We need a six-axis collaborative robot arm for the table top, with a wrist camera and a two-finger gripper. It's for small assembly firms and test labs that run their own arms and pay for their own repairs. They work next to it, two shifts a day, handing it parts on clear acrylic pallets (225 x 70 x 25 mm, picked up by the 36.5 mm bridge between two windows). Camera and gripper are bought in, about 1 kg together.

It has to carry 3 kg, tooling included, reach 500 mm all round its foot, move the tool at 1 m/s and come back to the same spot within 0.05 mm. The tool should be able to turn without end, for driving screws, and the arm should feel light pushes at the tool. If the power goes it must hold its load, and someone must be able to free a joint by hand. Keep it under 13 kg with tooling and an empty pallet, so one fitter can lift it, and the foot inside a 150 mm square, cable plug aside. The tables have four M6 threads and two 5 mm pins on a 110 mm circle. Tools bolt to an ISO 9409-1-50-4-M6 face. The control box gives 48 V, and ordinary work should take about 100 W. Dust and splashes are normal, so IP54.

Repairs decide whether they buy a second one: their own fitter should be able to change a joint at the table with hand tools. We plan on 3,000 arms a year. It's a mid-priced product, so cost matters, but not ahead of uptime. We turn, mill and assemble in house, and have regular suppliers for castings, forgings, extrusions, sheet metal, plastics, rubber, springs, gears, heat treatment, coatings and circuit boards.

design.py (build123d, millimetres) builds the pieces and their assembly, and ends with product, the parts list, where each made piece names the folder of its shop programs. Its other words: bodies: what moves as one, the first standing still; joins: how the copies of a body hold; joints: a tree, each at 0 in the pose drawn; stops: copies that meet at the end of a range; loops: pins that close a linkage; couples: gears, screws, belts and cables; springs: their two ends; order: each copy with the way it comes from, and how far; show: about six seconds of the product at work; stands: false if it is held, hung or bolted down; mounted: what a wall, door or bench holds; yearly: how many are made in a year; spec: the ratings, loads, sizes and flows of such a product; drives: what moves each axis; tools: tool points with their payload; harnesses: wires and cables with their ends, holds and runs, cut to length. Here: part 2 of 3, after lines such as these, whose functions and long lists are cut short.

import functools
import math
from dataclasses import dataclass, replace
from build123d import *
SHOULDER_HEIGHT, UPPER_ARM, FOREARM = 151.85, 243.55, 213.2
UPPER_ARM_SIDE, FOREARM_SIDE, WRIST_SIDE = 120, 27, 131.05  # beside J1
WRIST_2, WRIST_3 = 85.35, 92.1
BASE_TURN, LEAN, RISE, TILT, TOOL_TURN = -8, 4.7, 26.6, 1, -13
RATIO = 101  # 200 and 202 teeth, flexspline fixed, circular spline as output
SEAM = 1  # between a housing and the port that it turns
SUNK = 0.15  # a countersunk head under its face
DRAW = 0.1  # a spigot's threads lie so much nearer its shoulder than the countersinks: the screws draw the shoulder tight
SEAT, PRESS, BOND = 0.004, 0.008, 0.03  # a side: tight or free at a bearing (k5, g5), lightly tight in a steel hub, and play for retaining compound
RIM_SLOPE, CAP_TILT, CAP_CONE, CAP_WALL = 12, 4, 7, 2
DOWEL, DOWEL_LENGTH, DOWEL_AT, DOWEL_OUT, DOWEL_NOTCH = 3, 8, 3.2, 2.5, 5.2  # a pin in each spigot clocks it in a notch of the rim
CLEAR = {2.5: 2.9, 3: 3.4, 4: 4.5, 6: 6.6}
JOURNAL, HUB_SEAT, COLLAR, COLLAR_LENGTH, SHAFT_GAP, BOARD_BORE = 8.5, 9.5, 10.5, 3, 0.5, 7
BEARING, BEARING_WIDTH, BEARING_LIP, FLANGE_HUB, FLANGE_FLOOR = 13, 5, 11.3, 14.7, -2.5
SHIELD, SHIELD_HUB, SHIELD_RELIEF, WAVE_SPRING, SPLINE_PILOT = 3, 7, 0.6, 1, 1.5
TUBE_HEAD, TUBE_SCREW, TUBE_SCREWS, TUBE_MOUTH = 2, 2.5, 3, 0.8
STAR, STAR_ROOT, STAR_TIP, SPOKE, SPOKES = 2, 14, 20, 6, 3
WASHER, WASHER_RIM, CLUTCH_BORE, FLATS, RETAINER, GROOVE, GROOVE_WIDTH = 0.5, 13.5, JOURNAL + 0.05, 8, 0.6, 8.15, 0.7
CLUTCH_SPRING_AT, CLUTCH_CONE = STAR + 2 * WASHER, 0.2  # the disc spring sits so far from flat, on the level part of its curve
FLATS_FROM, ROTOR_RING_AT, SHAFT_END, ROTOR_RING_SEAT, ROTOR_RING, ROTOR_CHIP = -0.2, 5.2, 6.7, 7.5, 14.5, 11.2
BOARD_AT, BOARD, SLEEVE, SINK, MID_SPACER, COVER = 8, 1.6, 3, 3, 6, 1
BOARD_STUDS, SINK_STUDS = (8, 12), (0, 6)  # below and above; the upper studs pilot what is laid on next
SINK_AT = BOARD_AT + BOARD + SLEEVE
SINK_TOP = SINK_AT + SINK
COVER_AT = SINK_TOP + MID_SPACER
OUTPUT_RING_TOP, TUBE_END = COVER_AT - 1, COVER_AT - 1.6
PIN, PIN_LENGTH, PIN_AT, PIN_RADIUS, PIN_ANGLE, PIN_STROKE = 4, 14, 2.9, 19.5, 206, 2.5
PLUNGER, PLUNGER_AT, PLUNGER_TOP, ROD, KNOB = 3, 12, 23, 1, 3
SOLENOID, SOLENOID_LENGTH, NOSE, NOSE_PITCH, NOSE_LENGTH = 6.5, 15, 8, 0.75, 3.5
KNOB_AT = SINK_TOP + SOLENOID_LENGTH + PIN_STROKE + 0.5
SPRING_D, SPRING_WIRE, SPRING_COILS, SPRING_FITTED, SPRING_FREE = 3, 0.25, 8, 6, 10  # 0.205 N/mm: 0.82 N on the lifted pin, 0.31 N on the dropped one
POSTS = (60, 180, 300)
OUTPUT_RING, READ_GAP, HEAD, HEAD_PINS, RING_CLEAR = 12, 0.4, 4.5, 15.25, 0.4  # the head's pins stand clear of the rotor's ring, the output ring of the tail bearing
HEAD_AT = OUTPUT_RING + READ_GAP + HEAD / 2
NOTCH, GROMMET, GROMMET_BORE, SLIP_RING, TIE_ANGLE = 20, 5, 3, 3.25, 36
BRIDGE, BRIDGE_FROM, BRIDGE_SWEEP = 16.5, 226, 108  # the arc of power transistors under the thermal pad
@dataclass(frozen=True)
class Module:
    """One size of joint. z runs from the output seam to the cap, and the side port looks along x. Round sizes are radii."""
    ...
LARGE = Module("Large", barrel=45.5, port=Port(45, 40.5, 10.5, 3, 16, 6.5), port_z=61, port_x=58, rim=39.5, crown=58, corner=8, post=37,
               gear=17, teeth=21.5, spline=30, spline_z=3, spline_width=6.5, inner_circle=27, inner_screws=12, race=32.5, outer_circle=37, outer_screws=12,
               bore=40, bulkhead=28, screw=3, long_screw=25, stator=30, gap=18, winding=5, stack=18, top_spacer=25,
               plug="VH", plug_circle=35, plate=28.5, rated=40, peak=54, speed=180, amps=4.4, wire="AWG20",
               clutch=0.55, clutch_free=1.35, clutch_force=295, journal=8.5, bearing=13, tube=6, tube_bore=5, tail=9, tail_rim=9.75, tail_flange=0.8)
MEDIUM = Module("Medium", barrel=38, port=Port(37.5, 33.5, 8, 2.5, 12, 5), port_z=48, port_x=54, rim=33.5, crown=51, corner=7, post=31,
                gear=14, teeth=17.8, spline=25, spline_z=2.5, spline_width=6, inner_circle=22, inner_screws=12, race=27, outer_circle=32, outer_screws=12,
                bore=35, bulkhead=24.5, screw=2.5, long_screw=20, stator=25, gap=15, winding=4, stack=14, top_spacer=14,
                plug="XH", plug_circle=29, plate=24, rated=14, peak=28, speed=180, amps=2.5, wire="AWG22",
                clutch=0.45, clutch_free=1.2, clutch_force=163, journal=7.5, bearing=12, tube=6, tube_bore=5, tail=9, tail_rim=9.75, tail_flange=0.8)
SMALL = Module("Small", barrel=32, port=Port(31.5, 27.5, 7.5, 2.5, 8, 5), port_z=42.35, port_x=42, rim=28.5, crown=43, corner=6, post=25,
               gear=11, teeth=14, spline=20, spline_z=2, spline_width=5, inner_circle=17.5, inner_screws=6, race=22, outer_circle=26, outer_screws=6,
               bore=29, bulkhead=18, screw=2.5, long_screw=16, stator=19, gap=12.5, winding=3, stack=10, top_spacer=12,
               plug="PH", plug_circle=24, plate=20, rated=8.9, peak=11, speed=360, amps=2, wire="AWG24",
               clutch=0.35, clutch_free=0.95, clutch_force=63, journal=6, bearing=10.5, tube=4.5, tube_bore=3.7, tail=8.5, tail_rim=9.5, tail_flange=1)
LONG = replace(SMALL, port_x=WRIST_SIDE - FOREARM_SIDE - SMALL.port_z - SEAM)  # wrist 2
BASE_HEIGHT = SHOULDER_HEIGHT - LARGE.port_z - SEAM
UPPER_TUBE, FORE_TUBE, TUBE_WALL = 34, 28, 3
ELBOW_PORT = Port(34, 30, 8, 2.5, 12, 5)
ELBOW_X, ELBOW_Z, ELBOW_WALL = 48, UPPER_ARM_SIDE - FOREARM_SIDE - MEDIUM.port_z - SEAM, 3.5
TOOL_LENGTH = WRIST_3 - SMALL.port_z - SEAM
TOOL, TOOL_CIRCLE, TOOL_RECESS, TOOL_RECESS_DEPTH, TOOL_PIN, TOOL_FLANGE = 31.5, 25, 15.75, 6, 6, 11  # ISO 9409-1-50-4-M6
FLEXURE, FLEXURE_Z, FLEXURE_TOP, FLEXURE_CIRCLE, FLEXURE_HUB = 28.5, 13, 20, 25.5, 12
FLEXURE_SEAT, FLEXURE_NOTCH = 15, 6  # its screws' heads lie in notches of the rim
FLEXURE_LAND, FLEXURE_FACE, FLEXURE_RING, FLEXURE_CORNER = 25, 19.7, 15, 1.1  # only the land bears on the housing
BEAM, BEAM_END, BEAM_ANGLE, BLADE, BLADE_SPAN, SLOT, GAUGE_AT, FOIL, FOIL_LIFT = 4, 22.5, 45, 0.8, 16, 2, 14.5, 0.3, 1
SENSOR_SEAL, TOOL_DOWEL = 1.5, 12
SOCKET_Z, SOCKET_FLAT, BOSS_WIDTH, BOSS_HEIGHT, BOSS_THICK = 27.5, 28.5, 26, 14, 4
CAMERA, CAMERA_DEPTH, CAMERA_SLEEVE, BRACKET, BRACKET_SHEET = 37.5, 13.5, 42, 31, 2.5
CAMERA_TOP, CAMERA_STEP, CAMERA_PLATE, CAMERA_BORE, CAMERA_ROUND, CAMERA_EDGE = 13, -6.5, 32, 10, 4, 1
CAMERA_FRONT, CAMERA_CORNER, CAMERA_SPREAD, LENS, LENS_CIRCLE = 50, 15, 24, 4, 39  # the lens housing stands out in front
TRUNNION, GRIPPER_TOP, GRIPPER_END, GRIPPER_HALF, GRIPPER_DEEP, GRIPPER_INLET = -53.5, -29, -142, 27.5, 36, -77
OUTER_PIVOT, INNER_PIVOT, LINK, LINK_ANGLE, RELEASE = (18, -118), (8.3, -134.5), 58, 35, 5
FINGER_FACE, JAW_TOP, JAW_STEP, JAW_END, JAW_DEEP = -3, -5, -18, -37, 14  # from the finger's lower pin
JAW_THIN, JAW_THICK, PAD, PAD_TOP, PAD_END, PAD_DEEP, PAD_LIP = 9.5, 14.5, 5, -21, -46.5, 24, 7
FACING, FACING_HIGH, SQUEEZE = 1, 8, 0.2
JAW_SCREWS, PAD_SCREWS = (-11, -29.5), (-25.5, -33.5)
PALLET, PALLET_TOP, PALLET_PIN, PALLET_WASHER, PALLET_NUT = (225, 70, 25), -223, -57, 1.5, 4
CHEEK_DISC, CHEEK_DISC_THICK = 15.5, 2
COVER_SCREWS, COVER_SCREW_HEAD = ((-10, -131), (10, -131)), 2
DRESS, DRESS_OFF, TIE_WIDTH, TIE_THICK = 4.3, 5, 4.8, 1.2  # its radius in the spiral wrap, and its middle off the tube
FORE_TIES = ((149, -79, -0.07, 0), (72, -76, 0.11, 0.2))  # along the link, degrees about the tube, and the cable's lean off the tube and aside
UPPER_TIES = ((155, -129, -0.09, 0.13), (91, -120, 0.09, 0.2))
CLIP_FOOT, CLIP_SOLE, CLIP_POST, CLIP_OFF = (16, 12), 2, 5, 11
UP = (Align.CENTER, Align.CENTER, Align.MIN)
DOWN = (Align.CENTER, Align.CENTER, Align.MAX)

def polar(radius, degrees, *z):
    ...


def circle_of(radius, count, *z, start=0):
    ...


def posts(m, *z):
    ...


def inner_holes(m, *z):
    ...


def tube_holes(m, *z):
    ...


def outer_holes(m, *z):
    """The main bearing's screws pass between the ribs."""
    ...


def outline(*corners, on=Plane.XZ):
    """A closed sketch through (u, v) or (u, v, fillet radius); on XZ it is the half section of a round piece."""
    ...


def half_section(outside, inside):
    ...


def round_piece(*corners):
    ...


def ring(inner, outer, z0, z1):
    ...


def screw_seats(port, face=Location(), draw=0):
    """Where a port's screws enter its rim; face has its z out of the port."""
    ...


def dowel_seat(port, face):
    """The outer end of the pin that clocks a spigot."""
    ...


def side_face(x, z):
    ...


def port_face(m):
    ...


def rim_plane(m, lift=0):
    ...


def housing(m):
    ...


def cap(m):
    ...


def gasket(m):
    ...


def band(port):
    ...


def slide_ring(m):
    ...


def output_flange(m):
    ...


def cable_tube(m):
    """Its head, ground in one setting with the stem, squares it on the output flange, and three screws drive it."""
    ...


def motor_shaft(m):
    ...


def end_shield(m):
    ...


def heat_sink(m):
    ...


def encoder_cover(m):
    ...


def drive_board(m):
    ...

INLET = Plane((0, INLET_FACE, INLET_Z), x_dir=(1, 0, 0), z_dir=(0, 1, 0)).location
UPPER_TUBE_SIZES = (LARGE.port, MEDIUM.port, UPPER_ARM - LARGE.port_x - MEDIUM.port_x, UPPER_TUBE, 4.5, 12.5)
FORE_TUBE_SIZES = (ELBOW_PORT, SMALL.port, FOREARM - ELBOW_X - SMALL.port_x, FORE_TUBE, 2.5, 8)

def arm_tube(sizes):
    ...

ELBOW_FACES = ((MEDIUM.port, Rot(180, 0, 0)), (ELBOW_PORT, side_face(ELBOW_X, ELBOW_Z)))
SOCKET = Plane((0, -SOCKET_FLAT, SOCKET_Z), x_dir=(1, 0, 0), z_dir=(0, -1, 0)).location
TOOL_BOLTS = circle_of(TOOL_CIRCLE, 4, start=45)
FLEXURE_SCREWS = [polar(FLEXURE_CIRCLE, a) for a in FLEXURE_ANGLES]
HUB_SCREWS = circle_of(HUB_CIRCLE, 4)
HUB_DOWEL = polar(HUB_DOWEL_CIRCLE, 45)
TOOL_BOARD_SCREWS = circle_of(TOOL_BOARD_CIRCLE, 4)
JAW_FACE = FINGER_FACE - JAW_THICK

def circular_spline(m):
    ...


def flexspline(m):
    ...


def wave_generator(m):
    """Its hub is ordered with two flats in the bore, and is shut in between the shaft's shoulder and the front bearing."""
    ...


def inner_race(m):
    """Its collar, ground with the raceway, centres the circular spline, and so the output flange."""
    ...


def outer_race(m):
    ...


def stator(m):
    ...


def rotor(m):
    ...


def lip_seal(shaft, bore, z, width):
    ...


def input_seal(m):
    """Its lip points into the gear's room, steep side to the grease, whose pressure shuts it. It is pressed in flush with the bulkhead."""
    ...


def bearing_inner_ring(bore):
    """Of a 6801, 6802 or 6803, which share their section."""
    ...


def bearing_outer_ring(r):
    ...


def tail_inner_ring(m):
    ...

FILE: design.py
def tail_outer_ring(m):
    r, seat = m.tube + 1.05, 4 - m.tail_flange
    return round_piece((r, 0), (m.tail, 0), (m.tail, seat), (m.tail_rim, seat), (m.tail_rim, 4), (r, 4), (r, 2.6), (r + 0.6, 2), (r, 1.4))


def wave_spring(m):
    return ring(m.bearing - 1.7, m.bearing - 0.1, 0, WAVE_SPRING)  # the room that its waves take


def clutch_spring(m):
    """A disc spring as fitted: its rim bears on the washer, its bore's edge on the retaining ring."""
    bore, top, land = CLUTCH_BORE + 0.05, m.clutch + CLUTCH_CONE, 0.6
    return round_piece((bore, CLUTCH_CONE), (WASHER_RIM - land, 0), (WASHER_RIM, 0), (WASHER_RIM, m.clutch), (bore + land, top), (bore, top))


def make_brake_distance_ring():
    return ring(CLUTCH_BORE, COLLAR, BEARING_WIDTH - SHIELD_HUB, 0)


def make_retaining_ring():
    return ring(GROOVE, 10, -RETAINER, 0)


def make_rotor_encoder_ring():
    return ring(ROTOR_RING_SEAT, ROTOR_RING, ROTOR_RING_AT, SHAFT_END)


def output_encoder_ring(m):
    """It is pressed on until its lip meets the tube's end."""
    z, bore, lip = SINK_TOP + m.tail_flange + RING_CLEAR, m.tube - SEAT - PRESS, m.tube_bore + 0.2
    return round_piece((bore, z + 0.3), (bore + 0.3, z), (OUTPUT_RING, z), (OUTPUT_RING, OUTPUT_RING_TOP), (lip, OUTPUT_RING_TOP), (lip, TUBE_END), (bore, TUBE_END))


def make_encoder_head():
    with BuildPart() as piece:
        Box(HEAD, 9, OUTPUT_RING_TOP - BOARD_AT - BOARD, align=UP)
    return piece.part


def make_thermal_pad():
    """Squeezed by a fifth between the transistors and the heat sink."""
    with BuildPart() as piece:
        revolve(outline((BRIDGE - 2.5, -2.5), (BRIDGE + 2.5, -2.5), (BRIDGE + 2.5, 0), (BRIDGE - 2.5, 0)), Axis.Z, BRIDGE_SWEEP)
    return piece.part


def make_brake_solenoid():
    stop, pocket, bore = PLUNGER_TOP - SINK_TOP, SPRING_D / 2 + 0.1, PLUNGER + 0.1
    return round_piece((bore, -NOSE_LENGTH), (NOSE / 2, -NOSE_LENGTH), (NOSE / 2, 0), (SOLENOID, 0), (SOLENOID, SOLENOID_LENGTH), (ROD + 0.1, SOLENOID_LENGTH),
                       (ROD + 0.1, stop + SPRING_FITTED), (pocket, stop + SPRING_FITTED), (pocket, stop), (bore, stop))


def make_brake_plunger():
    """Its rod runs out through the solenoid's back."""
    bore, floor, end = PIN / 2 - PRESS, PIN_AT + PIN_LENGTH, KNOB_AT + KNOB
    return round_piece((bore, PLUNGER_AT), (PLUNGER, PLUNGER_AT), (PLUNGER, PLUNGER_TOP - 0.3), (PLUNGER - 0.3, PLUNGER_TOP), (ROD, PLUNGER_TOP), (ROD, end), (0, end), (0, floor), (bore, floor))


def make_brake_knob():
    """With the cap off, it lifts the pin by hand."""
    return round_piece((ROD - PRESS, 0), (2, 0), (2, KNOB / 2), (3.5, KNOB / 2), (3.5, KNOB, 0.5), (ROD - PRESS, KNOB))


def plain_pin(d, length):
    with BuildPart() as piece:
        Cylinder(d / 2, length, align=UP)
        chamfer(piece.edges().filter_by(GeomType.CIRCLE), d / 10)
    return piece.part


def make_brake_pin():
    return round_piece((0, 0), (PIN / 2, 0, 0.2), (PIN / 2, PIN_LENGTH, 0.2), (0, PIN_LENGTH))


def make_dowel():
    return plain_pin(DOWEL, DOWEL_LENGTH)


def grommet(bore):
    return round_piece((bore, -0.7), (6, -0.7), (6, 0), (GROMMET, 0), (GROMMET, COVER), (6, COVER), (6, COVER + 0.8), (bore, COVER + 0.8, 0.6))


def make_bus_grommet():
    return grommet(GROMMET_BORE)


def make_slip_ring_grommet():
    return grommet(SLIP_RING - 0.1)


def make_slip_ring_stator():
    return round_piece((0, -8), (SLIP_RING, -8), (SLIP_RING, 2), (0, 2))


def make_slip_ring_rotor():
    return round_piece((0, -13), (SMALL.tube_bore - BOND, -13), (SMALL.tube_bore - BOND, -8.05), (0, -8.05))


def spacer_depth(length):
    return min(5.8, length - 1)


def spacer(length, below=0, above=0):
    """Each end has a stud of the given length, or else a tapped hole."""
    with BuildPart() as piece:
        with BuildSketch():
            RegularPolygon(2.5, 6, major_radius=False, rotation=30)
        extrude(amount=length)
        for z, stud, align in ((0, below, DOWN), (length, above, UP)):
            with Locations((0, 0, z)):
                if stud:
                    Cylinder(1.5, stud, align=align)
                else:
                    Hole(1.5, spacer_depth(length))
    return piece.part


def make_sleeve():
    return ring(1.6, 2.5, 0, SLEEVE)


def screw(standard, d, length):
    """ISO 4762 cap, ISO 10642 countersunk or ISO 7380 button head, each with its hexagon socket."""
    r = d / 2
    head, high, key = {"ISO4762": ({2.5: 2.25, 3: 2.75, 4: 3.5, 6: 5, 8: 6.5}[d], d, {2.5: 2, 3: 2.5, 4: 3, 6: 5, 8: 6}[d]),
                       "ISO10642": (1.12 * d, 0, round(1.3 * d) / 2), "ISO7380": (0.95 * d, 0.55 * d, round(1.3 * d) / 2)}[standard]
    top = {"ISO4762": [(r, 0), (head, 0), (head, high, d / 10)], "ISO10642": [(r, r - head), (head, 0)], "ISO7380": [(r, 0), (head, 0), (head, high, 0.9 * high)]}[standard]
    with BuildPart() as piece:
        revolve(outline((0, -length), (0.8 * r, -length), (r, 0.2 * r - length), *top, (0, high)), Axis.Z)
        with BuildSketch(Plane.XY.offset(high)):
            RegularPolygon(key / 2, 6, major_radius=False)
        extrude(amount=-0.4 * d, mode=Mode.SUBTRACT)
    return piece.part


def panel_socket(thread, tail, flats, nose, height):
    with BuildPart() as piece:
        with BuildSketch():
            RegularPolygon(flats / 2, 6, major_radius=False)
        extrude(amount=2)
        Cylinder(thread / 2, tail, align=DOWN)
        Cylinder(nose / 2, height, align=UP)
        with Locations((0, 0, height)):
            Hole(nose / 2 - 1, height - 3)
    return piece.part


def make_sensor_seal():
    """A limp skin, stuck under the flexure's rim and snug on its hub, shuts the windows and slots"""
    with BuildPart() as piece:
        with BuildSketch():
            Circle(FLEXURE - 0.5)
            Circle(FLEXURE_HUB - 0.2, mode=Mode.SUBTRACT)
            with Locations(*FLEXURE_SCREWS):
                Circle(3, mode=Mode.SUBTRACT)
        extrude(amount=SENSOR_SEAL)
    return piece.part


def make_tool_dowel():
    return plain_pin(TOOL_PIN, TOOL_DOWEL)


def make_gauge_foil():
    """Eight half bridges on one foil, whose limp arms rise to a header that hangs from the tool board, clear of the hub. A tab is wound round each beam near its root:
    top against underside reads Fz, Mx and My, flank against flank Fx, Fy and Mz"""
    high, arm = FLEXURE_FACE - FLEXURE_Z, [(0, FOIL_LIFT), (FLEXURE_HUB / 2, FOIL_LIFT), (FLEXURE_HUB, 0), (GAUGE_AT, 0)]
    with BuildPart() as tab:
        with Locations((GAUGE_AT, 0, -high / 2)):
            Box(2.4, BEAM + 2 * FOIL, high + 2 * FOIL)
            Box(2.4, BEAM, high, mode=Mode.SUBTRACT)
        extrude(half_section(arm, [(r, z + FOIL) for r, z in arm]), 1.25, both=True)
    with BuildPart() as piece:
        with PolarLocations(0, 4, BEAM_ANGLE):
            add(tab.part)
        with Locations((0, 0, FOIL_LIFT)):
            Box(7, 4, SLEEVE - FOIL_LIFT, align=UP)
    return piece.part


# ---- Bought: tooling, in the tool end's frame
def make_tool_plug():
    """Angled M8 plug; its cable leaves along -x."""
    with BuildPart() as piece:
        revolve(outline((4, 2.5), (5.5, 2.5), (5.5, 20, 4), (0, 20), (0, 8), (4, 8)), Axis.Z)
        with Locations(Pos(0, 0, 14.5) * Rot(0, -90, 0)):
            Cone(5, 4.5, 21, align=UP)
    return piece.part


CAMERA_OUTLET = Pos(CAMERA - 2, 0, 2.5) * Rot(0, 97, 0)


def camera_outline():
    """A disc whose flanks run on, without a crease, into the round front of the lens housing."""
    reach, corner = CAMERA_FRONT - CAMERA_CORNER, CAMERA_SPREAD - 90
    swing = math.degrees(math.acos((CAMERA - CAMERA_CORNER) / reach))
    with BuildSketch() as plan:
        with BuildLine():
            back = CenterArc((0, 0), CAMERA, corner + swing, 180 - 2 * (corner + swing))
            CenterArc((0, 0), CAMERA_FRONT, -90 - CAMERA_SPREAD, 2 * CAMERA_SPREAD)
            cheek = CenterArc(polar(reach, corner), CAMERA_CORNER, corner, swing)
            mirror([cheek, Line(cheek @ 1, back @ 0)], Plane.YZ)
        make_face()
    return plan.sketch


def camera_chin():
    """The lens housing reaches down in front of the tool plate."""
    with BuildPart() as chin:
        with BuildSketch(Plane.XY.offset(-CAMERA_DEPTH)):
            with BuildLine(mode=Mode.PRIVATE):
                middle = CenterArc((0, 0), CAMERA_FRONT - CAMERA_CORNER, -90 - CAMERA_SPREAD, 2 * CAMERA_SPREAD)
            SlotArc(middle, 2 * CAMERA_CORNER)
        extrude(amount=CAMERA_DEPTH + CAMERA_STEP + CAMERA_EDGE)
        fillet(chin.edges().group_by(Axis.Z)[0], CAMERA_ROUND)
    return chin.part


def make_wrist_camera():
    with BuildPart() as piece:
        with BuildSketch(Plane.XY.offset(CAMERA_STEP)):
            add(camera_outline())
        extrude(amount=CAMERA_TOP - CAMERA_STEP)
        fillet(piece.edges().group_by(Axis.Z)[-1], CAMERA_ROUND)
        fillet(piece.edges().group_by(Axis.Z)[0], CAMERA_EDGE)
        add(camera_chin())
        Cylinder(CAMERA_PLATE, CAMERA_DEPTH, align=DOWN)
        Hole(CAMERA_BORE)
        Cylinder(TOOL + 0.1, 5, align=UP, mode=Mode.SUBTRACT)
        with Locations((0, 0, 5)):
            Cylinder(TOOL + 0.6, 10, align=UP, mode=Mode.SUBTRACT)
        with BuildSketch(Plane(CAMERA_OUTLET)):  # gland nut
            RegularPolygon(7.5, 6, major_radius=False)
        extrude(amount=7)
        with Locations(*[polar(LENS_CIRCLE, side * CAMERA_SPREAD - 90, -CAMERA_DEPTH) for side in (-1, 0, 1)]):  # lens and two lamps
            Hole(LENS, 1.5)
        with Locations(*TOOL_BOLTS):
            Hole(CLEAR[6] / 2)
        with Locations((0, -TOOL_CIRCLE)):
            Cylinder(TOOL_PIN / 2 - 3 * SEAT, TOOL_DOWEL / 2, align=DOWN, mode=Mode.SUBTRACT)
    return piece.part


def make_camera_cable_sleeve():
    return round_piece((0, 7), (4.2, 7), (4.2, 12), (3.6, 12), (3.6, CAMERA_SLEEVE), (0, CAMERA_SLEEVE))


VALVE_SCREWS = [(y, TRUNNION + z) for y, z in circle_of(11.5, 3, start=90)]


def make_gripper_bracket():
    top, inner = -CAMERA_DEPTH, BRACKET - BRACKET_SHEET
    with BuildPart() as piece:
        extrude(outline((-BRACKET, -80), (-BRACKET, top, 7), (BRACKET, top, 7), (BRACKET, -80), (inner, -80), (inner, top - BRACKET_SHEET, 4.5), (-inner, top - BRACKET_SHEET, 4.5), (-inner, -80)), 30, both=True)
        extrude(outline((-25, 0), (-25, -25), (-15, TRUNNION - 16, 14), (15, TRUNNION - 16, 14), (25, -25), (25, 0), on=Plane.YZ), 40, both=True, mode=Mode.INTERSECT)
        with Locations(*[(x, y, top) for x, y in TOOL_BOLTS]):
            Hole(CLEAR[6] / 2, 4)
        with Locations(*[Pos(0, y, z) * Rot(0, 90, 0) for y, z in VALVE_SCREWS]):
            Hole(CLEAR[3] / 2)
    return piece.part


def make_gripper_clamp_disc():
    """It clamps the bracket's right cheek on the trunnion."""
    with BuildPart() as piece:
        revolve(outline((0, 0), (CHEEK_DISC, 0), (CHEEK_DISC, CHEEK_DISC_THICK, 0.8), (0, CHEEK_DISC_THICK)), Axis.Z)
        with Locations(*[(z - TRUNNION, y, 0) for y, z in VALVE_SCREWS]):
            Hole(CLEAR[3] / 2)
    return piece.part


def gripper_outline(inset):
    w, b, top, end = GRIPPER_HALF - inset, 34 - inset, GRIPPER_TOP - inset, GRIPPER_END + inset
    right = [(b, end, 24 - inset), (b, -112 - inset / 3, 12 - inset), (w, -103 - inset / 3, 10 + inset), (w, top, 8 - inset)]
    return outline(*right, *[(-x, z, r) for x, z, r in right[::-1]])


def make_gripper_body():
    with BuildPart() as piece:
        extrude(gripper_outline(0), GRIPPER_DEEP / 2 - 1, both=True)
        chamfer(piece.edges().group_by(Axis.Y)[0] + piece.edges().group_by(Axis.Y)[-1], 2.5)
        with Locations((0, 0, OUTER_PIVOT[1] + 7)):  # the links swing in this slot
            Box(80, 14.2, 40, align=DOWN, mode=Mode.SUBTRACT)
        with Locations(*[Pos(side * x, 0, z) * Rot(90, 0, 0) for x, z in (OUTER_PIVOT, INNER_PIVOT) for side in (1, -1)]):
            Cylinder(1.97, 16)
        with Locations(side_face(0, TRUNNION)):
            Cylinder(14.4, 2 * (BRACKET - BRACKET_SHEET))
        with Locations(*[Pos(side * BRACKET, y, z) * Rot(0, 90, 0) for y, z in VALVE_SCREWS for side in (1, -1)]):
            Hole(1.5, 10)
        gland = Pos(GRIPPER_HALF, -8, GRIPPER_INLET) * Rot(0, 90, 0)
        with Locations(gland):  # cable gland, with its two hexagons
            Cylinder(4, 9, align=UP)
        with BuildSketch(Plane(gland), Plane(gland).offset(4)):
            RegularPolygon(5, 6, major_radius=False)
        extrude(amount=3)
        heads = [Plane((x, side * GRIPPER_DEEP / 2, z), z_dir=(0, side, 0)) for x, z in COVER_SCREWS for side in (1, -1)]
        with BuildSketch(*heads):  # screw heads, flush with the covers
            Circle(COVER_SCREW_HEAD)
        extrude(amount=-1)
        with BuildSketch(*heads):
            RegularPolygon(1, 6, major_radius=False)
        extrude(amount=-1.5, mode=Mode.SUBTRACT)
    return piece.part


def make_gripper_cover():
    with BuildPart() as piece:
        extrude(gripper_outline(3.2), 0.5, both=True)
        with Locations(*[Pos(x, 0, z) * Rot(90, 0, 0) for x, z in COVER_SCREWS]):
            Hole(COVER_SCREW_HEAD + 0.2)
    return piece.part


def finger_link(width, hub):
    """It hangs from its pivot along -z, and forks round the finger."""
    with BuildPart() as piece:
        with BuildSketch(Plane.XZ):
            Circle(hub)
            with Locations((0, -LINK / 2)):
                Rectangle(width, LINK)
            with Locations((0, -LINK)):
                Circle(4.7)
            with Locations((0, 0), (0, -LINK)):
                Circle(2, mode=Mode.SUBTRACT)
        extrude(amount=7, both=True)
        with Locations((0, 0, -LINK)):
            Box(12, 8.2, 40, mode=Mode.SUBTRACT)
        with Locations(*[Pos(0, side * 7, -LINK) * Rot(90, 0, 0) for side in (1, -1)]):  # for the pivot's heads
            Hole(3.1, 1)
    return piece.part


KNUCKLE = (OUTER_PIVOT[0] - INNER_PIVOT[0], OUTER_PIVOT[1] - INNER_PIVOT[1])


def make_gripper_finger():
    with BuildPart() as piece:
        with BuildSketch(Plane.XZ):
            SlotCenterPoint((KNUCKLE[0] / 2, KNUCKLE[1] / 2), KNUCKLE, 8.6)
            with Locations((FINGER_FACE + 2.5, -5)):
                Rectangle(5, 10)
        extrude(amount=4, both=True)
        with Locations((FINGER_FACE + 2.5, 0, -5.5)):
            Box(5, JAW_DEEP, 27, align=DOWN)
        with Locations(*[Pos(x, 0, z) * Rot(90, 0, 0) for x, z in ((0, 0), KNUCKLE)]):
            Cylinder(1.97, 14)
        heads = [Plane((x, side * 7.2, z), z_dir=(0, side, 0)) for x, z in ((0, 0), KNUCKLE) for side in (1, -1)]
        with BuildSketch(*heads):  # pivot screws
            Circle(2.8)
        extrude(amount=-1.1)
        with BuildSketch(*heads):
            RegularPolygon(1.25, 6, major_radius=False)
        extrude(amount=-1, mode=Mode.SUBTRACT)
        with Locations(*[side_face(0, z) for z in JAW_SCREWS]):
            Hole(CLEAR[3] / 2)
    return piece.part


def make_jaw_facing():
    with BuildPart() as piece:
        with Locations((JAW_FACE - PAD - FACING / 2, 0, PAD_END)):
            Box(FACING, PAD_DEEP, FACING_HIGH, align=UP)
    return piece.part


VALVE_STEM = Pos(0, 0, 20) * Rot(-90, 0, 0)


def make_air_valve():
    """Ball valve with a quick coupling, along z from the bracket's cheek."""
    with BuildPart() as piece:
        revolve(outline((0, 0), (CHEEK_DISC, 0), (CHEEK_DISC, 4, 0.8), (8, 4), (8, 9), (7, 9), (7, 30), (8, 30), (8, 41), (6, 41), (6, 44), (4, 44), (4, 34), (0, 34)), Axis.Z)
        for z in (31.5, 38.5):  # grooves in the coupling's sleeve
            add(ring(7.5, 9, z, z + 0.8), mode=Mode.SUBTRACT)
        with Locations(VALVE_STEM):
            Cylinder(2.7, 19, align=UP)
        with Locations(*[(z - TRUNNION, y, 0) for y, z in VALVE_SCREWS]):
            Hole(CLEAR[3] / 2, 4)
    return piece.part


def make_valve_handle():
    wing = [(25, 18), (25, 22), (14, 22.3), (6, 26), (-6, 26), (-14, 22.3), (-25, 22), (-25, 18), (-6, 17), (6, 17)]
    with BuildPart() as piece:
        extrude(outline(*wing, on=Plane.XZ.offset(-17.5)), 4, both=True)
        with Locations(VALVE_STEM):
            Cylinder(2.66, 19, align=UP, mode=Mode.SUBTRACT)
    return piece.part


LINK_END = Vector(INNER_PIVOT[0] + polar(LINK, LINK_ANGLE)[1], 0, INNER_PIVOT[1] - polar(LINK, LINK_ANGLE)[0])


def make_pallet():
    with BuildPart() as piece:
        Box(*PALLET, align=DOWN)
        with GridLocations(2 * (LINK_END.X + JAW_FACE - PAD - FACING + SQUEEZE) + 21, 0, 2, 1):  # the jaws grip the bridge between these windows
            Box(21, 32, 60, mode=Mode.SUBTRACT)
        with Locations((PALLET_PIN, 0)):
            Hole(4)
    return piece.part


PALLET_FOOT = -PALLET[2] - PALLET_WASHER - PALLET_NUT


def make_pallet_bolt():
    return screw("ISO4762", 8, 40)


def make_pallet_washer():
    return ring(4.2, 11, 0, PALLET_WASHER)


def make_pallet_nut():
    with BuildPart() as piece:
        with BuildSketch():
            RegularPolygon(6.5, 6, major_radius=False)
        extrude(amount=PALLET_NUT)
        Hole(4)
    return piece.part


def make_pallet_foot():
    return round_piece((0, -44), (10, -44, 1.5), (10, -36), (7, -36), (7, PALLET_FOOT), (4, PALLET_FOOT), (4, -41), (0, -41))


def cable_clip(barrel=None):
    """A self-adhesive stand-off clip, whose sole is flat or lies round a barrel. The wrapped cable lies along x"""
    with BuildPart() as piece:
        with BuildSketch():
            RectangleRounded(*CLIP_FOOT, 2)
        extrude(amount=CLIP_SOLE, both=bool(barrel))
        if barrel:
            with Locations(Pos(0, 0, -barrel) * Rot(0, 90, 0)):
                Cylinder(barrel + CLIP_SOLE, 2 * CLIP_FOOT[0], mode=Mode.INTERSECT)
                Cylinder(barrel, 2 * CLIP_FOOT[0], mode=Mode.SUBTRACT)
        with BuildSketch(Plane.YZ):
            with Locations((0, CLIP_OFF)):
                Rectangle(CLIP_POST, CLIP_OFF - CLIP_SOLE / 2, align=(Align.CENTER, Align.MAX))
                Circle(DRESS + TIE_THICK)
                Circle(DRESS, mode=Mode.SUBTRACT)
        extrude(amount=TIE_WIDTH / 2, both=True)
    return piece.part


def cable_tie(tube):
    """Round an arm tube and the wrapped cable, which lies on its +x side."""
    apart = tube + DRESS_OFF
    touch = math.degrees(math.acos((tube - DRESS) / apart))
    with BuildPart() as piece:
        with BuildSketch():
            for more, mode in ((TIE_THICK, Mode.ADD), (0, Mode.SUBTRACT)):
                with BuildLine():
                    large = CenterArc((0, 0), tube + more, touch, 360 - 2 * touch)
                    small = CenterArc((apart, 0), DRESS + more, -touch, 2 * touch)
                    Line(large @ 1, small @ 0)
                    Line(small @ 1, large @ 0)
                make_face(mode=mode)
            with Locations((apart + DRESS + 2.6, 0)):
                Rectangle(4.4, 6)
        extrude(amount=TIE_WIDTH / 2, both=True)
    return piece.part


# ---- Pieces that come in several sizes
def make_large_housing():
    return housing(LARGE)


def make_large_stator():
    return stator(LARGE)


def make_large_rotor():
    return rotor(LARGE)


def make_large_motor_shaft():
    return motor_shaft(LARGE)


def make_large_end_shield():
    return end_shield(LARGE)


def make_large_flexspline():
    return flexspline(LARGE)


def make_large_wave_generator():
    return wave_generator(LARGE)


def make_large_circular_spline():
    return circular_spline(LARGE)


def make_large_main_bearing_inner_ring():
    return inner_race(LARGE)


def make_large_main_bearing_outer_ring():
    return outer_race(LARGE)


def make_large_input_seal():
    return input_seal(LARGE)


def make_large_output_seal():
    return lip_seal(LARGE.land, LARGE.bore, 0.3, 3)


def make_large_output_flange():
    return output_flange(LARGE)


def make_large_cable_tube():
    return cable_tube(LARGE)


def make_large_front_bearing_inner_ring():
    return bearing_inner_ring(LARGE.journal)


def make_large_front_bearing_outer_ring():
    return bearing_outer_ring(LARGE.bearing)


def make_large_clutch_spring():
    return clutch_spring(LARGE)


def make_large_drive_board():
    return drive_board(LARGE)


def make_large_heat_sink():
    return heat_sink(LARGE)


def make_large_encoder_cover():
    return encoder_cover(LARGE)


def make_large_slide_ring():
    return slide_ring(LARGE)


def make_large_cap_spacer():
    return spacer(LARGE.top_spacer)


def make_large_band():
    return band(LARGE.port)


def make_large_gasket():
    return gasket(LARGE)


def make_large_cap():
    return cap(LARGE)

def make_medium_housing():
    return housing(MEDIUM)


def make_medium_stator():
    return stator(MEDIUM)


def make_medium_rotor():
    return rotor(MEDIUM)


def make_medium_motor_shaft():
    return motor_shaft(MEDIUM)


def make_medium_end_shield():
    return end_shield(MEDIUM)


def make_medium_flexspline():
    return flexspline(MEDIUM)


def make_medium_wave_generator():
    return wave_generator(MEDIUM)


def make_medium_circular_spline():
    return circular_spline(MEDIUM)


def make_medium_main_bearing_inner_ring():
    return inner_race(MEDIUM)


def make_medium_main_bearing_outer_ring():
    return outer_race(MEDIUM)


def make_medium_input_seal():
    return input_seal(MEDIUM)


def make_medium_output_seal():
    return lip_seal(MEDIUM.land, MEDIUM.bore, 0.3, 3)


def make_medium_output_flange():
    return output_flange(MEDIUM)


def make_medium_cable_tube():
    return cable_tube(MEDIUM)


def make_medium_front_bearing_inner_ring():
    return bearing_inner_ring(MEDIUM.journal)


def make_medium_front_bearing_outer_ring():
    return bearing_outer_ring(MEDIUM.bearing)


def make_medium_clutch_spring():
    return clutch_spring(MEDIUM)


def make_medium_drive_board():
    return drive_board(MEDIUM)


def make_medium_heat_sink():
    return heat_sink(MEDIUM)


def make_medium_encoder_cover():
    return encoder_cover(MEDIUM)


def make_medium_slide_ring():
    return slide_ring(MEDIUM)


def make_medium_cap_spacer():
    return spacer(MEDIUM.top_spacer)


def make_medium_band():
    return band(MEDIUM.port)


def make_medium_gasket():
    return gasket(MEDIUM)


def make_medium_cap():
    return cap(MEDIUM)


def make_small_housing():
    return housing(SMALL)


def make_small_stator():
    return stator(SMALL)


def make_small_rotor():
    return rotor(SMALL)


def make_small_motor_shaft():
    return motor_shaft(SMALL)


def make_small_end_shield():
    return end_shield(SMALL)


def make_small_flexspline():
    return flexspline(SMALL)


def make_small_wave_generator():
    return wave_generator(SMALL)


def make_small_circular_spline():
    return circular_spline(SMALL)


def make_small_main_bearing_inner_ring():
    return inner_race(SMALL)


def make_small_main_bearing_outer_ring():
    return outer_race(SMALL)


def make_small_output_seal():
    return lip_seal(SMALL.land, SMALL.bore, 0.3, 3)


def make_small_output_flange():
    return output_flange(SMALL)


def make_small_cable_tube():
    return cable_tube(SMALL)


def make_small_front_bearing_inner_ring():
    return bearing_inner_ring(SMALL.journal)


def make_small_front_bearing_outer_ring():
    return bearing_outer_ring(SMALL.bearing)


def make_small_clutch_spring():
    return clutch_spring(SMALL)


def make_small_drive_board():
    return drive_board(SMALL)


def make_small_heat_sink():
    return heat_sink(SMALL)


def make_small_encoder_cover():
    return encoder_cover(SMALL)


def make_small_slide_ring():
    return slide_ring(SMALL)


def make_small_cap_spacer():
    return spacer(SMALL.top_spacer)


def make_small_band():
    return band(SMALL.port)


def make_small_gasket():
    return gasket(SMALL)


def make_small_cap():
    return cap(SMALL)


def make_motor_bearing_inner_ring():
    return bearing_inner_ring(JOURNAL)


def make_motor_bearing_outer_ring():
    return bearing_outer_ring(BEARING)


def make_wave_spring():
    return wave_spring(LARGE)


def make_medium_wave_spring():
    return wave_spring(MEDIUM)


def make_small_wave_spring():
    return wave_spring(SMALL)


def make_tail_bearing_inner_ring():
    return tail_inner_ring(LARGE)


def make_tail_bearing_outer_ring():
    return tail_outer_ring(LARGE)


def make_small_tail_bearing_inner_ring():
    return tail_inner_ring(SMALL)


def make_small_tail_bearing_outer_ring():
    return tail_outer_ring(SMALL)


def make_output_encoder_ring():
    return output_encoder_ring(LARGE)


def make_small_output_encoder_ring():
    return output_encoder_ring(SMALL)


def make_inlet():
    return panel_socket(16, 11, 18, 12, 14)


def make_board_spacer():
    return spacer(BOARD_AT, *BOARD_STUDS)


def make_sink_spacer():
    return spacer(MID_SPACER, *SINK_STUDS)


def make_upper_arm_tube():
    return arm_tube(UPPER_TUBE_SIZES)


def make_forearm_tube():
    return arm_tube(FORE_TUBE_SIZES)


def make_forearm_band():
    return band(ELBOW_PORT)


def make_wrist_2_housing():
    return housing(LONG)


def make_tool_socket():
    return panel_socket(8, 10, 10, 8, 8)


def make_gripper_outer_link():
    return finger_link(8, 6)


def make_gripper_inner_link():
    return finger_link(6, 7.9)


def make_wrist_clip():
    return cable_clip(SMALL.barrel)


def make_shoulder_clip():
    return cable_clip()


def make_forearm_tie():
    return cable_tie(FORE_TUBE)


def make_upper_arm_tie():
    return cable_tie(UPPER_TUBE)


def make_cap_screw_m3x25():
    return screw("ISO4762", 3, 25)


def make_cap_screw_m3x16():
    return screw("ISO4762", 3, 16)


def make_countersunk_screw_m4x12():
    return screw("ISO10642", 4, 12)


def make_cap_screw_m2_5x20():
    return screw("ISO4762", 2.5, 20)


def make_cap_screw_m2_5x16():
    return screw("ISO4762", 2.5, 16)


def make_countersunk_screw_m2_5x6():
    return screw("ISO10642", 2.5, 6)


def make_countersunk_screw_m2_5x8():
    return screw("ISO10642", 2.5, 8)


def make_cap_screw_m2_5x8():
    return screw("ISO4762", 2.5, 8)


def make_cap_screw_m3x10():
    return screw("ISO4762", 3, 10)


def make_countersunk_screw_m3x10():
    return screw("ISO10642", 3, 10)


def make_button_screw_m3x6():
    return screw("ISO7380", 3, 6)


def make_button_screw_m3x10():
    return screw("ISO7380", 3, 10)


def make_cap_screw_m6x25():
    return screw("ISO4762", 6, 25)


# ---- Where the links stand
X, Y, Z = Vector(1, 0, 0), Vector(0, 1, 0), Vector(0, 0, 1)


def slope(degrees):
    x, z = polar(1, degrees)
    return Vector(x, 0, z)


def frame(origin, x, z):
    return Plane(origin, x_dir=x, z_dir=z).location


def at(place, *point):
    return [round(v, 3) for v in (place * Pos(*point)).position]


def way(place, *direction):
    return [round(v, 6) for v in (place * Pos(*direction)).position - place.position]


UPPER_WAY, FORE_WAY, WRIST_WAY, TOOL_UP = slope(90 + LEAN), slope(RISE), slope(TILT), slope(90 + TILT)
SHOULDER = Vector(0, -UPPER_ARM_SIDE, SHOULDER_HEIGHT)
ELBOW = SHOULDER + UPPER_WAY * UPPER_ARM
WRIST_A = ELBOW + Y * (UPPER_ARM_SIDE - FOREARM_SIDE) + FORE_WAY * FOREARM
WRIST_B = WRIST_A - Y * (WRIST_SIDE - FOREARM_SIDE)
WRIST_C = WRIST_B + WRIST_WAY * WRIST_2
F1 = frame(Z * (BASE_HEIGHT + SEAM), -Y, Z)
F2 = frame(SHOULDER + Y * LARGE.port_z, UPPER_WAY, -Y)
F3 = frame(ELBOW + Y * MEDIUM.port_z, -UPPER_WAY, -Y)
F4 = frame(WRIST_A - Y * SMALL.port_z, -FORE_WAY, Y)
F5 = frame(WRIST_B + WRIST_WAY * SMALL.port_z, Y, -WRIST_WAY)
F6 = frame(WRIST_C - TOOL_UP * SMALL.port_z, -WRIST_WAY, TOOL_UP)
F_BASE = Rot(0, 0, BASE_TURN)
F_ELBOW = frame(ELBOW + Y * (MEDIUM.port_z + SEAM), FORE_WAY, Y)
F_UPPER, F_FORE = F2 * port_face(LARGE), F_ELBOW * ELBOW_FACES[1][1]
F_TOOL = frame(WRIST_C - TOOL_UP * WRIST_3, WRIST_WAY, TOOL_UP) * Rot(0, 0, TOOL_TURN)

PLACES, BODIES, JOINS, JOINTS, COUPLES, DRIVES, STOPS, SPRINGS, LOOPS, ORDER = {}, {"base": []}, [], [], [], [], [], [], [], []


def put(piece, place, body):
    PLACES.setdefault(piece, []).append(place)
    BODIES.setdefault(body, []).append(f"{piece}-{len(PLACES[piece])}")
    return BODIES[body][-1]


def step(copies, place, side=1, travel=110):
    return {"put": [copies] if isinstance(copies, str) else list(copies), "from": way(place, 0, 0, side), "travel": travel}


def group(name, first, *steps):
    return {"group": name, "steps": [{"put": [first]}, *steps]}


def hinge(name, on, moves, place, **more):
    JOINTS.append({"name": name, "type": "hinge", "on": on, "moves": moves, "at": at(place, 0, 0, 0), "axis": way(place, 0, 0, 1), **more})


# Every screw and spacer but those of the caps goes in with medium thread locker, which also seals the threads through the bulkheads.
def fasten(port, face, body):
    """A port's ring of screws, and the band that is stretched over them."""
    name = f"Countersunk screw M{port.screw}x{10 if port.screw >= 3 else 8}"
    for seat in screw_seats(port, face, DRAW):
        ORDER.append(step(put(name, seat * Pos(0, 0, DRAW - SUNK), body), seat, 1, 12))
    ORDER.append({"put": [put(BANDS[port], face, body)], "in_place": "opened"})
    return BODIES[body][-1]


BANDS = {LARGE.port: "Large band", MEDIUM.port: "Medium band", ELBOW_PORT: "Forearm band", SMALL.port: "Small band"}
WAVE_SPRINGS = {"Large": "Wave spring", "Medium": "Medium wave spring", "Small": "Small wave spring"}


def clock(port, face, spigot, body):
    """Press the clocking pin into a spigot."""
    seat = dowel_seat(port, face)
    pin = put("Dowel", seat * Pos(0, 0, -DOWEL_LENGTH), body)
    JOINS.append([pin, spigot, "press"])
    return step(pin, seat, 1, 12)


def joint(n, m, f, port, parent, child, case_moves, travel):
    """Joint n: built aside in its frame f; its output flange will sit in the given port."""
    case, out = (child, parent) if case_moves else (parent, child)
    name, spin, clutch, pin_body, o, deck = f"J{n}", f"J{n} rotor", f"J{n} clutch", f"J{n} brake pin", port * Pos(0, 0, SEAM), f * Pos(0, 0, m.deck)
    sized = lambda piece, place, body: put(f"{m.size} {piece}", place, body)
    by_tube = lambda piece: piece if m.tube == LARGE.tube else f"{m.size} {piece.lower()}"
    pair = lambda piece, place, inner, outer: [put(f"{piece} inner ring", place, inner), put(f"{piece} outer ring", place, outer)]
    at_posts = lambda piece, z: [put(piece, deck * Rot(0, 0, a) * Pos(m.post, 0, z), case) for a in POSTS]
    brake = deck * Rot(0, 0, PIN_ANGLE) * Pos(PIN_RADIUS, 0)

    shell = put("Wrist 2 housing", f, case) if m is LONG else sized("housing", f, case)
    coil, magnets, shaft, shield = sized("stator", f, case), sized("rotor", f, spin), sized("motor shaft", f, spin), sized("end shield", deck, case)
    # The wave spring holds the shaft against the end shield's lip with 110, 70 or 40 N; the wave generator's thrust is 64, 40 or 20 N at most. The front bearing's seals shut the grease in.
    rear = pair("Motor bearing", deck * Pos(0, 0, -SHIELD_HUB), spin, case)
    front = pair(f"{m.size} front bearing", f * Pos(0, 0, m.spline_z - BEARING_WIDTH), spin, out)
    wave = put(WAVE_SPRINGS[m.size], f * Pos(0, 0, m.spline_z - BEARING_WIDTH - WAVE_SPRING), out)
    flex, cam, spline = sized("flexspline", f, case), sized("wave generator", f, spin), sized("circular spline", o, out)
    races = [sized("main bearing inner ring", o, out), sized("main bearing outer ring", f, case)]
    race_screws = [put(f"Cap screw M{m.screw}x{m.long_screw}", f * Pos(*p) * Rot(180, 0, 0), case) for p in outer_holes(m, m.race_z + 0.3)]
    flange_screws = [put(f"Cap screw M{m.screw}x16", o * Pos(*p) * Rot(180, 0, 0), out) for p in inner_holes(m, FLANGE_FLOOR)]
    seals = [sized("input seal", f, case), sized("output seal", f, case)]
    flange, tube = sized("output flange", o, out), sized("cable tube", o, out)
    tube_screws = [put(f"Countersunk screw M{TUBE_SCREW}x6", o * Pos(*p) * Rot(180, 0, 0), out) for p in tube_holes(m, m.tube_z + SUNK)]
    # A disc spring squeezes the brake ring between two keyed, oiled washers; the distance ring is chosen to set its height, and 0.2 of wear costs 10, 7 or 20% of its force.
    # The joint slips at 67, 37 or 14 N m at a friction of 0.10, and at 100, 55 or 21 at 0.15: over the load, and under the gears' momentary 143, 70 and 25.
    star = put("Brake ring", deck * Pos(0, 0, WASHER) * Rot(0, 0, PIN_ANGLE + 180 / SPOKES), clutch)
    under, washers = put("Brake distance ring", deck, spin), [put("Brake washer", deck * Pos(0, 0, z), spin) for z in (0, WASHER + STAR)]
    presser, retainer = sized("clutch spring", deck * Pos(0, 0, CLUTCH_SPRING_AT), spin), put("Retaining ring", deck * Pos(0, 0, m.groove_end), spin)
    fast_ring, slow_ring = put("Rotor encoder ring", deck, spin), put(by_tube("Output encoder ring"), deck, out)
    board, head = sized("drive board", deck * Pos(0, 0, BOARD_AT), case), put("Encoder head", deck * Pos(HEAD_AT, 0, BOARD_AT + BOARD), case)
    sink, pad = sized("heat sink", deck * Pos(0, 0, SINK_AT), case), put("Thermal pad", deck * Pos(0, 0, SINK_AT) * Rot(0, 0, BRIDGE_FROM), case)
    tail = pair(by_tube("Tail bearing"), deck * Pos(0, 0, SINK_TOP + m.tail_flange - 4), out, case)
    guide, solenoid, spring = put("Brake guide", brake, case), put("Brake solenoid", brake * Pos(0, 0, SINK_TOP), case), put("Brake spring", brake * Pos(0, 0, PLUNGER_TOP), case)
    plunger, pin, knob = put("Brake plunger", brake, pin_body), put("Brake pin", brake * Pos(0, 0, PIN_AT), pin_body), put("Brake knob", brake * Pos(0, 0, KNOB_AT), pin_body)
    cover = sized("encoder cover", deck * Pos(0, 0, COVER_AT), case)

    # Each bearing is pressed on by its tight ring; its other ring slides into place. The cable tube centres the heat sink, which floats on its studs until the spacers are tightened.
    steps = [step(coil, f, -1),
             group(f"{name} shaft", shaft, step(magnets, f), step(rear, f)), step(f"@{name} shaft", f), step(shield, f), step(at_posts("Board spacer", 0), f),
             step(seals[0], f, -1), step(flex, f, -1), step(races, f, -1), step(race_screws, f, -1), step(cam, f, -1), step(front, f, -1), step(spline, f, -1), step(seals[1], f, -1),
             group(f"{name} output", flange, step(tube, f, -1), step(tube_screws, f, -1), step(wave, f)), step(f"@{name} output", f, -1), step(flange_screws, f, -1),
             step(sized("slide ring", port, out), f, -1), clock(m.port, port, flange, out),
             step(under, f), step(washers[0], f), step(star, f), step(washers[1], f), step(presser, f), {"put": [retainer], "in_place": "opened"}, step(fast_ring, f),
             group(f"{name} board", board, step(head, f)), step(f"@{name} board", f), step(at_posts("Sleeve", BOARD_AT + BOARD), f),
             group(f"{name} plunger", plunger, step(pin, f, -1)),
             group(f"{name} sink", sink, step(tail, f), step(guide, f, -1), step(f"@{name} plunger", f), step(spring, f), step(solenoid, f), step(knob, f), step(pad, f, -1)),
             step(f"@{name} sink", f), step(at_posts("Sink spacer", SINK_TOP), f), step(slow_ring, f)]
    JOINS.extend([a, b, "press"] for a, b in [(rear[0], shaft), (front[0], shaft), (tail[1], sink), (slow_ring, tube), (seals[1], shell), (guide, sink), (pin, plunger), (knob, plunger)])
    JOINS.append([seals[0], shell, "glue" if m.size == "Small" else "press"])
    # The flats drive the wave generator; retaining compound takes up their play.
    JOINS.extend([a, b, "glue"] for a, b in [(coil, shell), (magnets, shaft), (fast_ring, shaft), (cam, shaft), (pad, sink)])
    JOINS.append([head, board, "solder"])
    if travel:
        steps.append(step(cover, f))
    else:  # an endless joint: a slip ring takes the bus across
        *slip, holder = (put(f"Slip ring {part}", deck * Pos(0, 0, COVER_AT), body) for part, body in (("stator", case), ("rotor", out), ("grommet", case)))
        steps += [step(slip, f), group(f"{name} cover", cover, step(holder, f)), step(f"@{name} cover", f)]
        JOINS.extend([[slip[0], holder, "press"], [slip[1], tube, "glue"]])
    spacers = at_posts(f"{m.size} cap spacer", COVER_AT + COVER)
    ORDER.append(group(name, shell, *steps, step(spacers, f)))

    hinge(name, parent, child, f * Pos(0, 0, (m.race_z + m.bulkhead) / 2), **({"range": travel} if travel else {}))
    hinge(spin, case, spin, f * Pos(0, 0, m.stack_z))
    hinge(clutch, spin, clutch, deck * Pos(0, 0, WASHER + STAR / 2), holds_by=[washers[1], star])
    COUPLES.append({"follows": spin, "drive": name, "ratio": -RATIO if case_moves else RATIO, "between": [cam, flex if case_moves else spline], "unit": True})
    # Less the drag of seal and bearings (0.045, 0.04 or 0.01 N m) and at 75% efficiency, the motors give 40.5, 22 or 10.6 N m without end, and 60, 29 or 14 at their peak.
    # The gears bear 51, 14 or 8.9 N m as the average of a cycle, and 70, 36 or 11 at every start and stop; rated is the lesser of motor and gear.
    DRIVES.append({"joint": name, "by": [coil, magnets], "rated": m.rated, "peak": m.peak, "speed": m.speed, "brake": True})
    JOINTS.append({"name": f"{name} brake", "type": "slide", "on": case, "moves": pin_body, "at": at(brake, 0, 0, SINK_TOP), "axis": way(f, 0, 0, -1), "range": [0, PIN_STROKE]})
    DRIVES.append({"joint": f"{name} brake", "by": [solenoid, plunger], "rated": 1, "peak": 3, "speed": 500})
    STOPS.extend([{"joint": f"{name} brake", "at": 0, "between": [plunger, solenoid]}, {"joint": f"{name} brake", "at": PIN_STROKE, "between": [plunger, guide]}])
    SPRINGS.append({"copy": spring, "from": [case, at(brake, 0, 0, PLUNGER_TOP + SPRING_FITTED)], "to": [pin_body, at(brake, 0, 0, PLUNGER_TOP)]})
    return Axle(name, m, f, deck, brake, case, shell, coil, board, solenoid, cover, spacers[1])


@dataclass
class Axle:
    name: str
    m: Module
    f: Location
    deck: Location
    brake: Location
    body: str
    housing: str
    stator: str
    board: str
    solenoid: str
    cover: str
    post: str


def mount(what, side, port, face, rim, body):
    """Bring a link onto the arm along a port's axis, and screw the port's rim to the spigot in it."""
    ORDER.append(step(what, face, side, 40))
    JOINS.append([fasten(port, face, body), rim, "press"])


def pinned_tube(name, place, sizes, body):
    low, high, length = sizes[:3]
    tube = put(name, place, body)
    ORDER.append(group(name, tube, clock(low, place, tube, body), clock(high, place * Pos(0, 0, length) * Rot(180, 0, 0), tube, body)))
    return f"@{name}"


def turns(pose):
    return [-360 - pose, 360 - pose]


BEND = 90 + LEAN - RISE
BASE_PORT, TOOL_PORT, ELBOW_IN = F_BASE * Pos(0, 0, BASE_HEIGHT), F_TOOL * Pos(0, 0, TOOL_LENGTH), F_ELBOW * ELBOW_FACES[0][1]
ORDER.extend([{"put": [put("Base", F_BASE, "base")]}, step(put("Inlet", F_BASE * INLET, "base"), F_BASE * INLET)])
J1 = joint(1, LARGE, F1, BASE_PORT, "base", "shoulder", True, turns(BASE_TURN))
mount("@J1", 1, LARGE.port, BASE_PORT, "Base-1", "base")
J2 = joint(2, LARGE, F2, F1 * port_face(LARGE), "shoulder", "upper arm", True, turns(LEAN))
mount("@J2", 1, LARGE.port, F1 * port_face(LARGE), J1.housing, "shoulder")
mount(pinned_tube("Upper arm tube", F_UPPER, UPPER_TUBE_SIZES, "upper arm"), 1, LARGE.port, F_UPPER, J2.housing, "upper arm")
J3 = joint(3, MEDIUM, F3, ELBOW_IN, "upper arm", "forearm", False, [BEND - 160, BEND + 160])
mount("@J3", -1, MEDIUM.port, F3 * port_face(MEDIUM), J3.housing, "upper arm")
mount(put("Elbow piece", F_ELBOW, "forearm"), -1, MEDIUM.port, ELBOW_IN, "Elbow piece-1", "forearm")
mount(pinned_tube("Forearm tube", F_FORE, FORE_TUBE_SIZES, "forearm"), 1, ELBOW_PORT, F_FORE, "Elbow piece-1", "forearm")
J4 = joint(4, SMALL, F4, F5 * port_face(LONG), "forearm", "wrist 1", False, turns(0))
mount("@J4", -1, SMALL.port, F4 * port_face(SMALL), J4.housing, "forearm")
J5 = joint(5, LONG, F5, F6 * port_face(SMALL), "wrist 1", "wrist 2", False, turns(0))
mount("@J5", -1, SMALL.port, F5 * port_face(LONG), J5.housing, "wrist 1")
J6 = joint(6, SMALL, F6, TOOL_PORT, "wrist 2", "tool", False, None)
mount("@J6", -1, SMALL.port, F6 * port_face(SMALL), J6.housing, "wrist 2")
ARM = (J1, J2, J3, J4, J5, J6)


def on_tool(piece, place=Location(), body="tool"):
    return put(piece, F_TOOL * place, body)


def upward(piece, points, z):
    return [on_tool(piece, Pos(x, y, z) * Rot(180, 0, 0)) for x, y in points]


F_SOCKET = F_TOOL * SOCKET * Pos(0, 0, BOSS_THICK)
HUB_PIN = on_tool("Dowel", Pos(*HUB_DOWEL, TOOL_FLANGE - DOWEL_LENGTH / 2))
ORDER.extend([
    group("force sensor", on_tool("Force flexure"), step(HUB_PIN, F_TOOL, -1), {"put": [on_tool("Gauge foil", Pos(0, 0, FLEXURE_FACE))], "in_place": "wound"},
          step([on_tool("Sleeve", Pos(x, y, FLEXURE_FACE)) for x, y in TOOL_BOARD_SCREWS], F_TOOL), step(on_tool("Tool board", Pos(0, 0, FLEXURE_FACE + SLEEVE)), F_TOOL),
          step([on_tool("Cap screw M2.5x8", Pos(x, y, FLEXURE_FACE + SLEEVE + BOARD)) for x, y in TOOL_BOARD_SCREWS], F_TOOL)),
    group("tool end", on_tool("Tool housing"), step(on_tool("Socket boss", SOCKET), F_SOCKET), step(put("Tool socket", F_SOCKET, "tool"), F_SOCKET),
          step("@force sensor", F_TOOL, -1), step(upward("Cap screw M3x10", FLEXURE_SCREWS, FLEXURE_SEAT), F_TOOL, -1),
          step(on_tool("Sensor seal", Pos(0, 0, FLEXURE_Z - SENSOR_SEAL)), F_TOOL, -1), step(on_tool("Tool flange"), F_TOOL, -1), step(upward("Countersunk screw M4x12", HUB_SCREWS, TOOL_RECESS_DEPTH + SUNK), F_TOOL, -1))])
JOINS.extend([[HUB_PIN, "Force flexure-1", "press"], ["Sensor seal-1", "Force flexure-1", "glue"], ["Gauge foil-1", "Force flexure-1", "glue"], ["Gauge foil-1", "Tool board-1", "solder"]])
mount("@tool end", -1, SMALL.port, TOOL_PORT, "Tool housing-1", "tool")

for j in ARM[:-1]:  # a split grommet closes round the bus once its plug has passed the cover
    ORDER.append({"put": [put("Bus grommet", j.deck * Pos(0, 0, COVER_AT), j.body)], "in_place": "opened"})
for j in ARM:  # the caps go on once the wires are plugged
    lid, foam = put(f"{j.m.size} cap", j.f, j.body), put(f"{j.m.size} gasket", j.f * rim_plane(j.m).location, j.body)
    JOINS.append([foam, lid, "glue"])
    ORDER.extend([group(f"{j.name} cap", lid, step(foam, j.f, -1, 40)), step(f"@{j.name} cap", j.f, 1, 40),
                  step([put("Button screw M3x6", j.f * Pos(*p), j.body) for p in posts(j.m, j.m.boss_z + CAP_WALL)], j.f, 1, 20)])


def finger(side, turn):
    """A parallelogram of two links that keeps the finger upright."""
    f, swing = F_TOOL * Rot(0, 0, turn), Rot(0, -LINK_ANGLE, 0)
    outer, inner, end = f * Pos(OUTER_PIVOT[0], 0, OUTER_PIVOT[1]), f * Pos(INNER_PIVOT[0], 0, INNER_PIVOT[1]), f * Pos(LINK_END)
    across, tip = Rot(90, 0, 0), f"{side} finger"
    links = [put("Gripper outer link", outer * swing, f"{side} outer link"), put("Gripper inner link", inner * swing, f"{side} inner link"), put("Gripper finger", end, tip)]
    hinge("grip" if side == "right" else "left grip", "tool", f"{side} inner link", inner * across, **({"range": [-19, 24]} if side == "right" else {}))  # from shut jaws to 110 between the fingers
    hinge(f"{side} outer link", "tool", f"{side} outer link", outer * across)
    hinge(f"{side} knuckle", f"{side} outer link", tip, end * Pos(KNUCKLE[0], 0, KNUCKLE[1]) * across)
    LOOPS.append({"between": [tip, f"{side} inner link"], "at": at(end, 0, 0, 0), "axis": way(f, 0, -1, 0)})
    out = end * side_face(0, 0)
    jaw = group(f"{side} jaw", put("Jaw carrier", end, tip), step(pad := put("Jaw pad", end, tip), out, -1, 20),
                step([put("Countersunk screw M2.5x8", end * side_face(JAW_FACE - PAD + SUNK, z) * Rot(180, 0, 0), tip) for z in PAD_SCREWS], out, -1, 20),
                step(facing := put("Jaw facing", end, tip), out, -1, 20))
    JOINS.append([facing, pad, "glue"])
    return links, [jaw, step(f"@{side} jaw", F_TOOL, -1, 50), step([put("Button screw M3x10", end * side_face(FINGER_FACE + 5, z), tip) for z in JAW_SCREWS], out, 1, 20)]


(RIGHT_LINKS, RIGHT_JAW), (LEFT_LINKS, LEFT_JAW) = finger("right", 0), finger("left", 180)
F_VALVE, F_CHEEK = F_TOOL * frame((-BRACKET, 0, TRUNNION), Z, -X), F_TOOL * side_face(BRACKET, TRUNNION)
ORDER.extend([
    group("camera", on_tool("Wrist camera"), step(on_tool("Tool dowel", Pos(0, -TOOL_CIRCLE, -TOOL_DOWEL / 2)), F_TOOL)),
    step("@camera", F_TOOL, -1, 30), step(on_tool("Camera cable sleeve", CAMERA_OUTLET), F_TOOL * CAMERA_OUTLET), step(on_tool("Gripper bracket"), F_TOOL, -1, 30),
    step(upward("Cap screw M6x25", TOOL_BOLTS, -CAMERA_DEPTH - BRACKET_SHEET), F_TOOL, -1),
    step([on_tool("Gripper body"), *[on_tool("Gripper cover", Pos(0, side * (GRIPPER_DEEP - 1) / 2, 0)) for side in (-1, 1)], *RIGHT_LINKS, *LEFT_LINKS], F_TOOL, -1),
    step(put("Gripper clamp disc", F_CHEEK, "tool"), F_CHEEK, 1, 20),
    step([put("Button screw M3x10", F_CHEEK * Pos(z - TRUNNION, y, CHEEK_DISC_THICK), "tool") for y, z in VALVE_SCREWS], F_CHEEK, 1, 20),
    step([put("Air valve", F_VALVE, "tool"), put("Valve handle", F_VALVE, "tool")], F_VALVE, 1, 20),
    step([put("Button screw M3x10", F_VALVE * Pos(z - TRUNNION, y, 4), "tool") for y, z in VALVE_SCREWS], F_VALVE, 1, 60),
    *RIGHT_JAW, *LEFT_JAW, step(put("Tool plug", F_SOCKET, "tool"), F_SOCKET, 1, 20)])
JOINS.extend([["Valve handle-1", "Air valve-1", "press"], ["Tool dowel-1", "Wrist camera-1", "press"]])
COUPLES.append({"follows": "left grip", "drive": "grip", "ratio": 1, "between": [LEFT_LINKS[1], RIGHT_LINKS[1]], "unit": True})
DRIVES.append({"joint": "grip", "by": ["Gripper body-1", RIGHT_LINKS[1]], "rated": 3, "peak": 3.8, "speed": 60, "brake": True})

CAMERA_HOLDS = {}
for link, start, reach, radius, ties in (("Forearm", F_FORE, ELBOW_X, FORE_TUBE, FORE_TIES), ("Upper arm", F_UPPER, LARGE.port_x, UPPER_TUBE, UPPER_TIES)):
    for along, turn, lift, aside in ties:
        place = start * Pos(0, 0, along - reach) * Rot(0, 0, turn)
        tie = put(f"{link} tie", place, link.lower())
        ORDER.append({"put": [tie], "in_place": "tied"})
        JOINS.append([tie, f"{link} tube-1", "tie"])
        CAMERA_HOLDS[f"tie {len(CAMERA_HOLDS) + 1}"] = {"by": tie, "at": at(place, radius + DRESS_OFF, 0, 0), "along": way(place, lift, aside, -1)}
F_CROWN = F1 * Pos(0, 0, LARGE.rim_z) * Rot(0, -CAP_TILT, 0) * Pos(0, 0, LARGE.crown - LARGE.rim) * Rot(0, 0, 180)
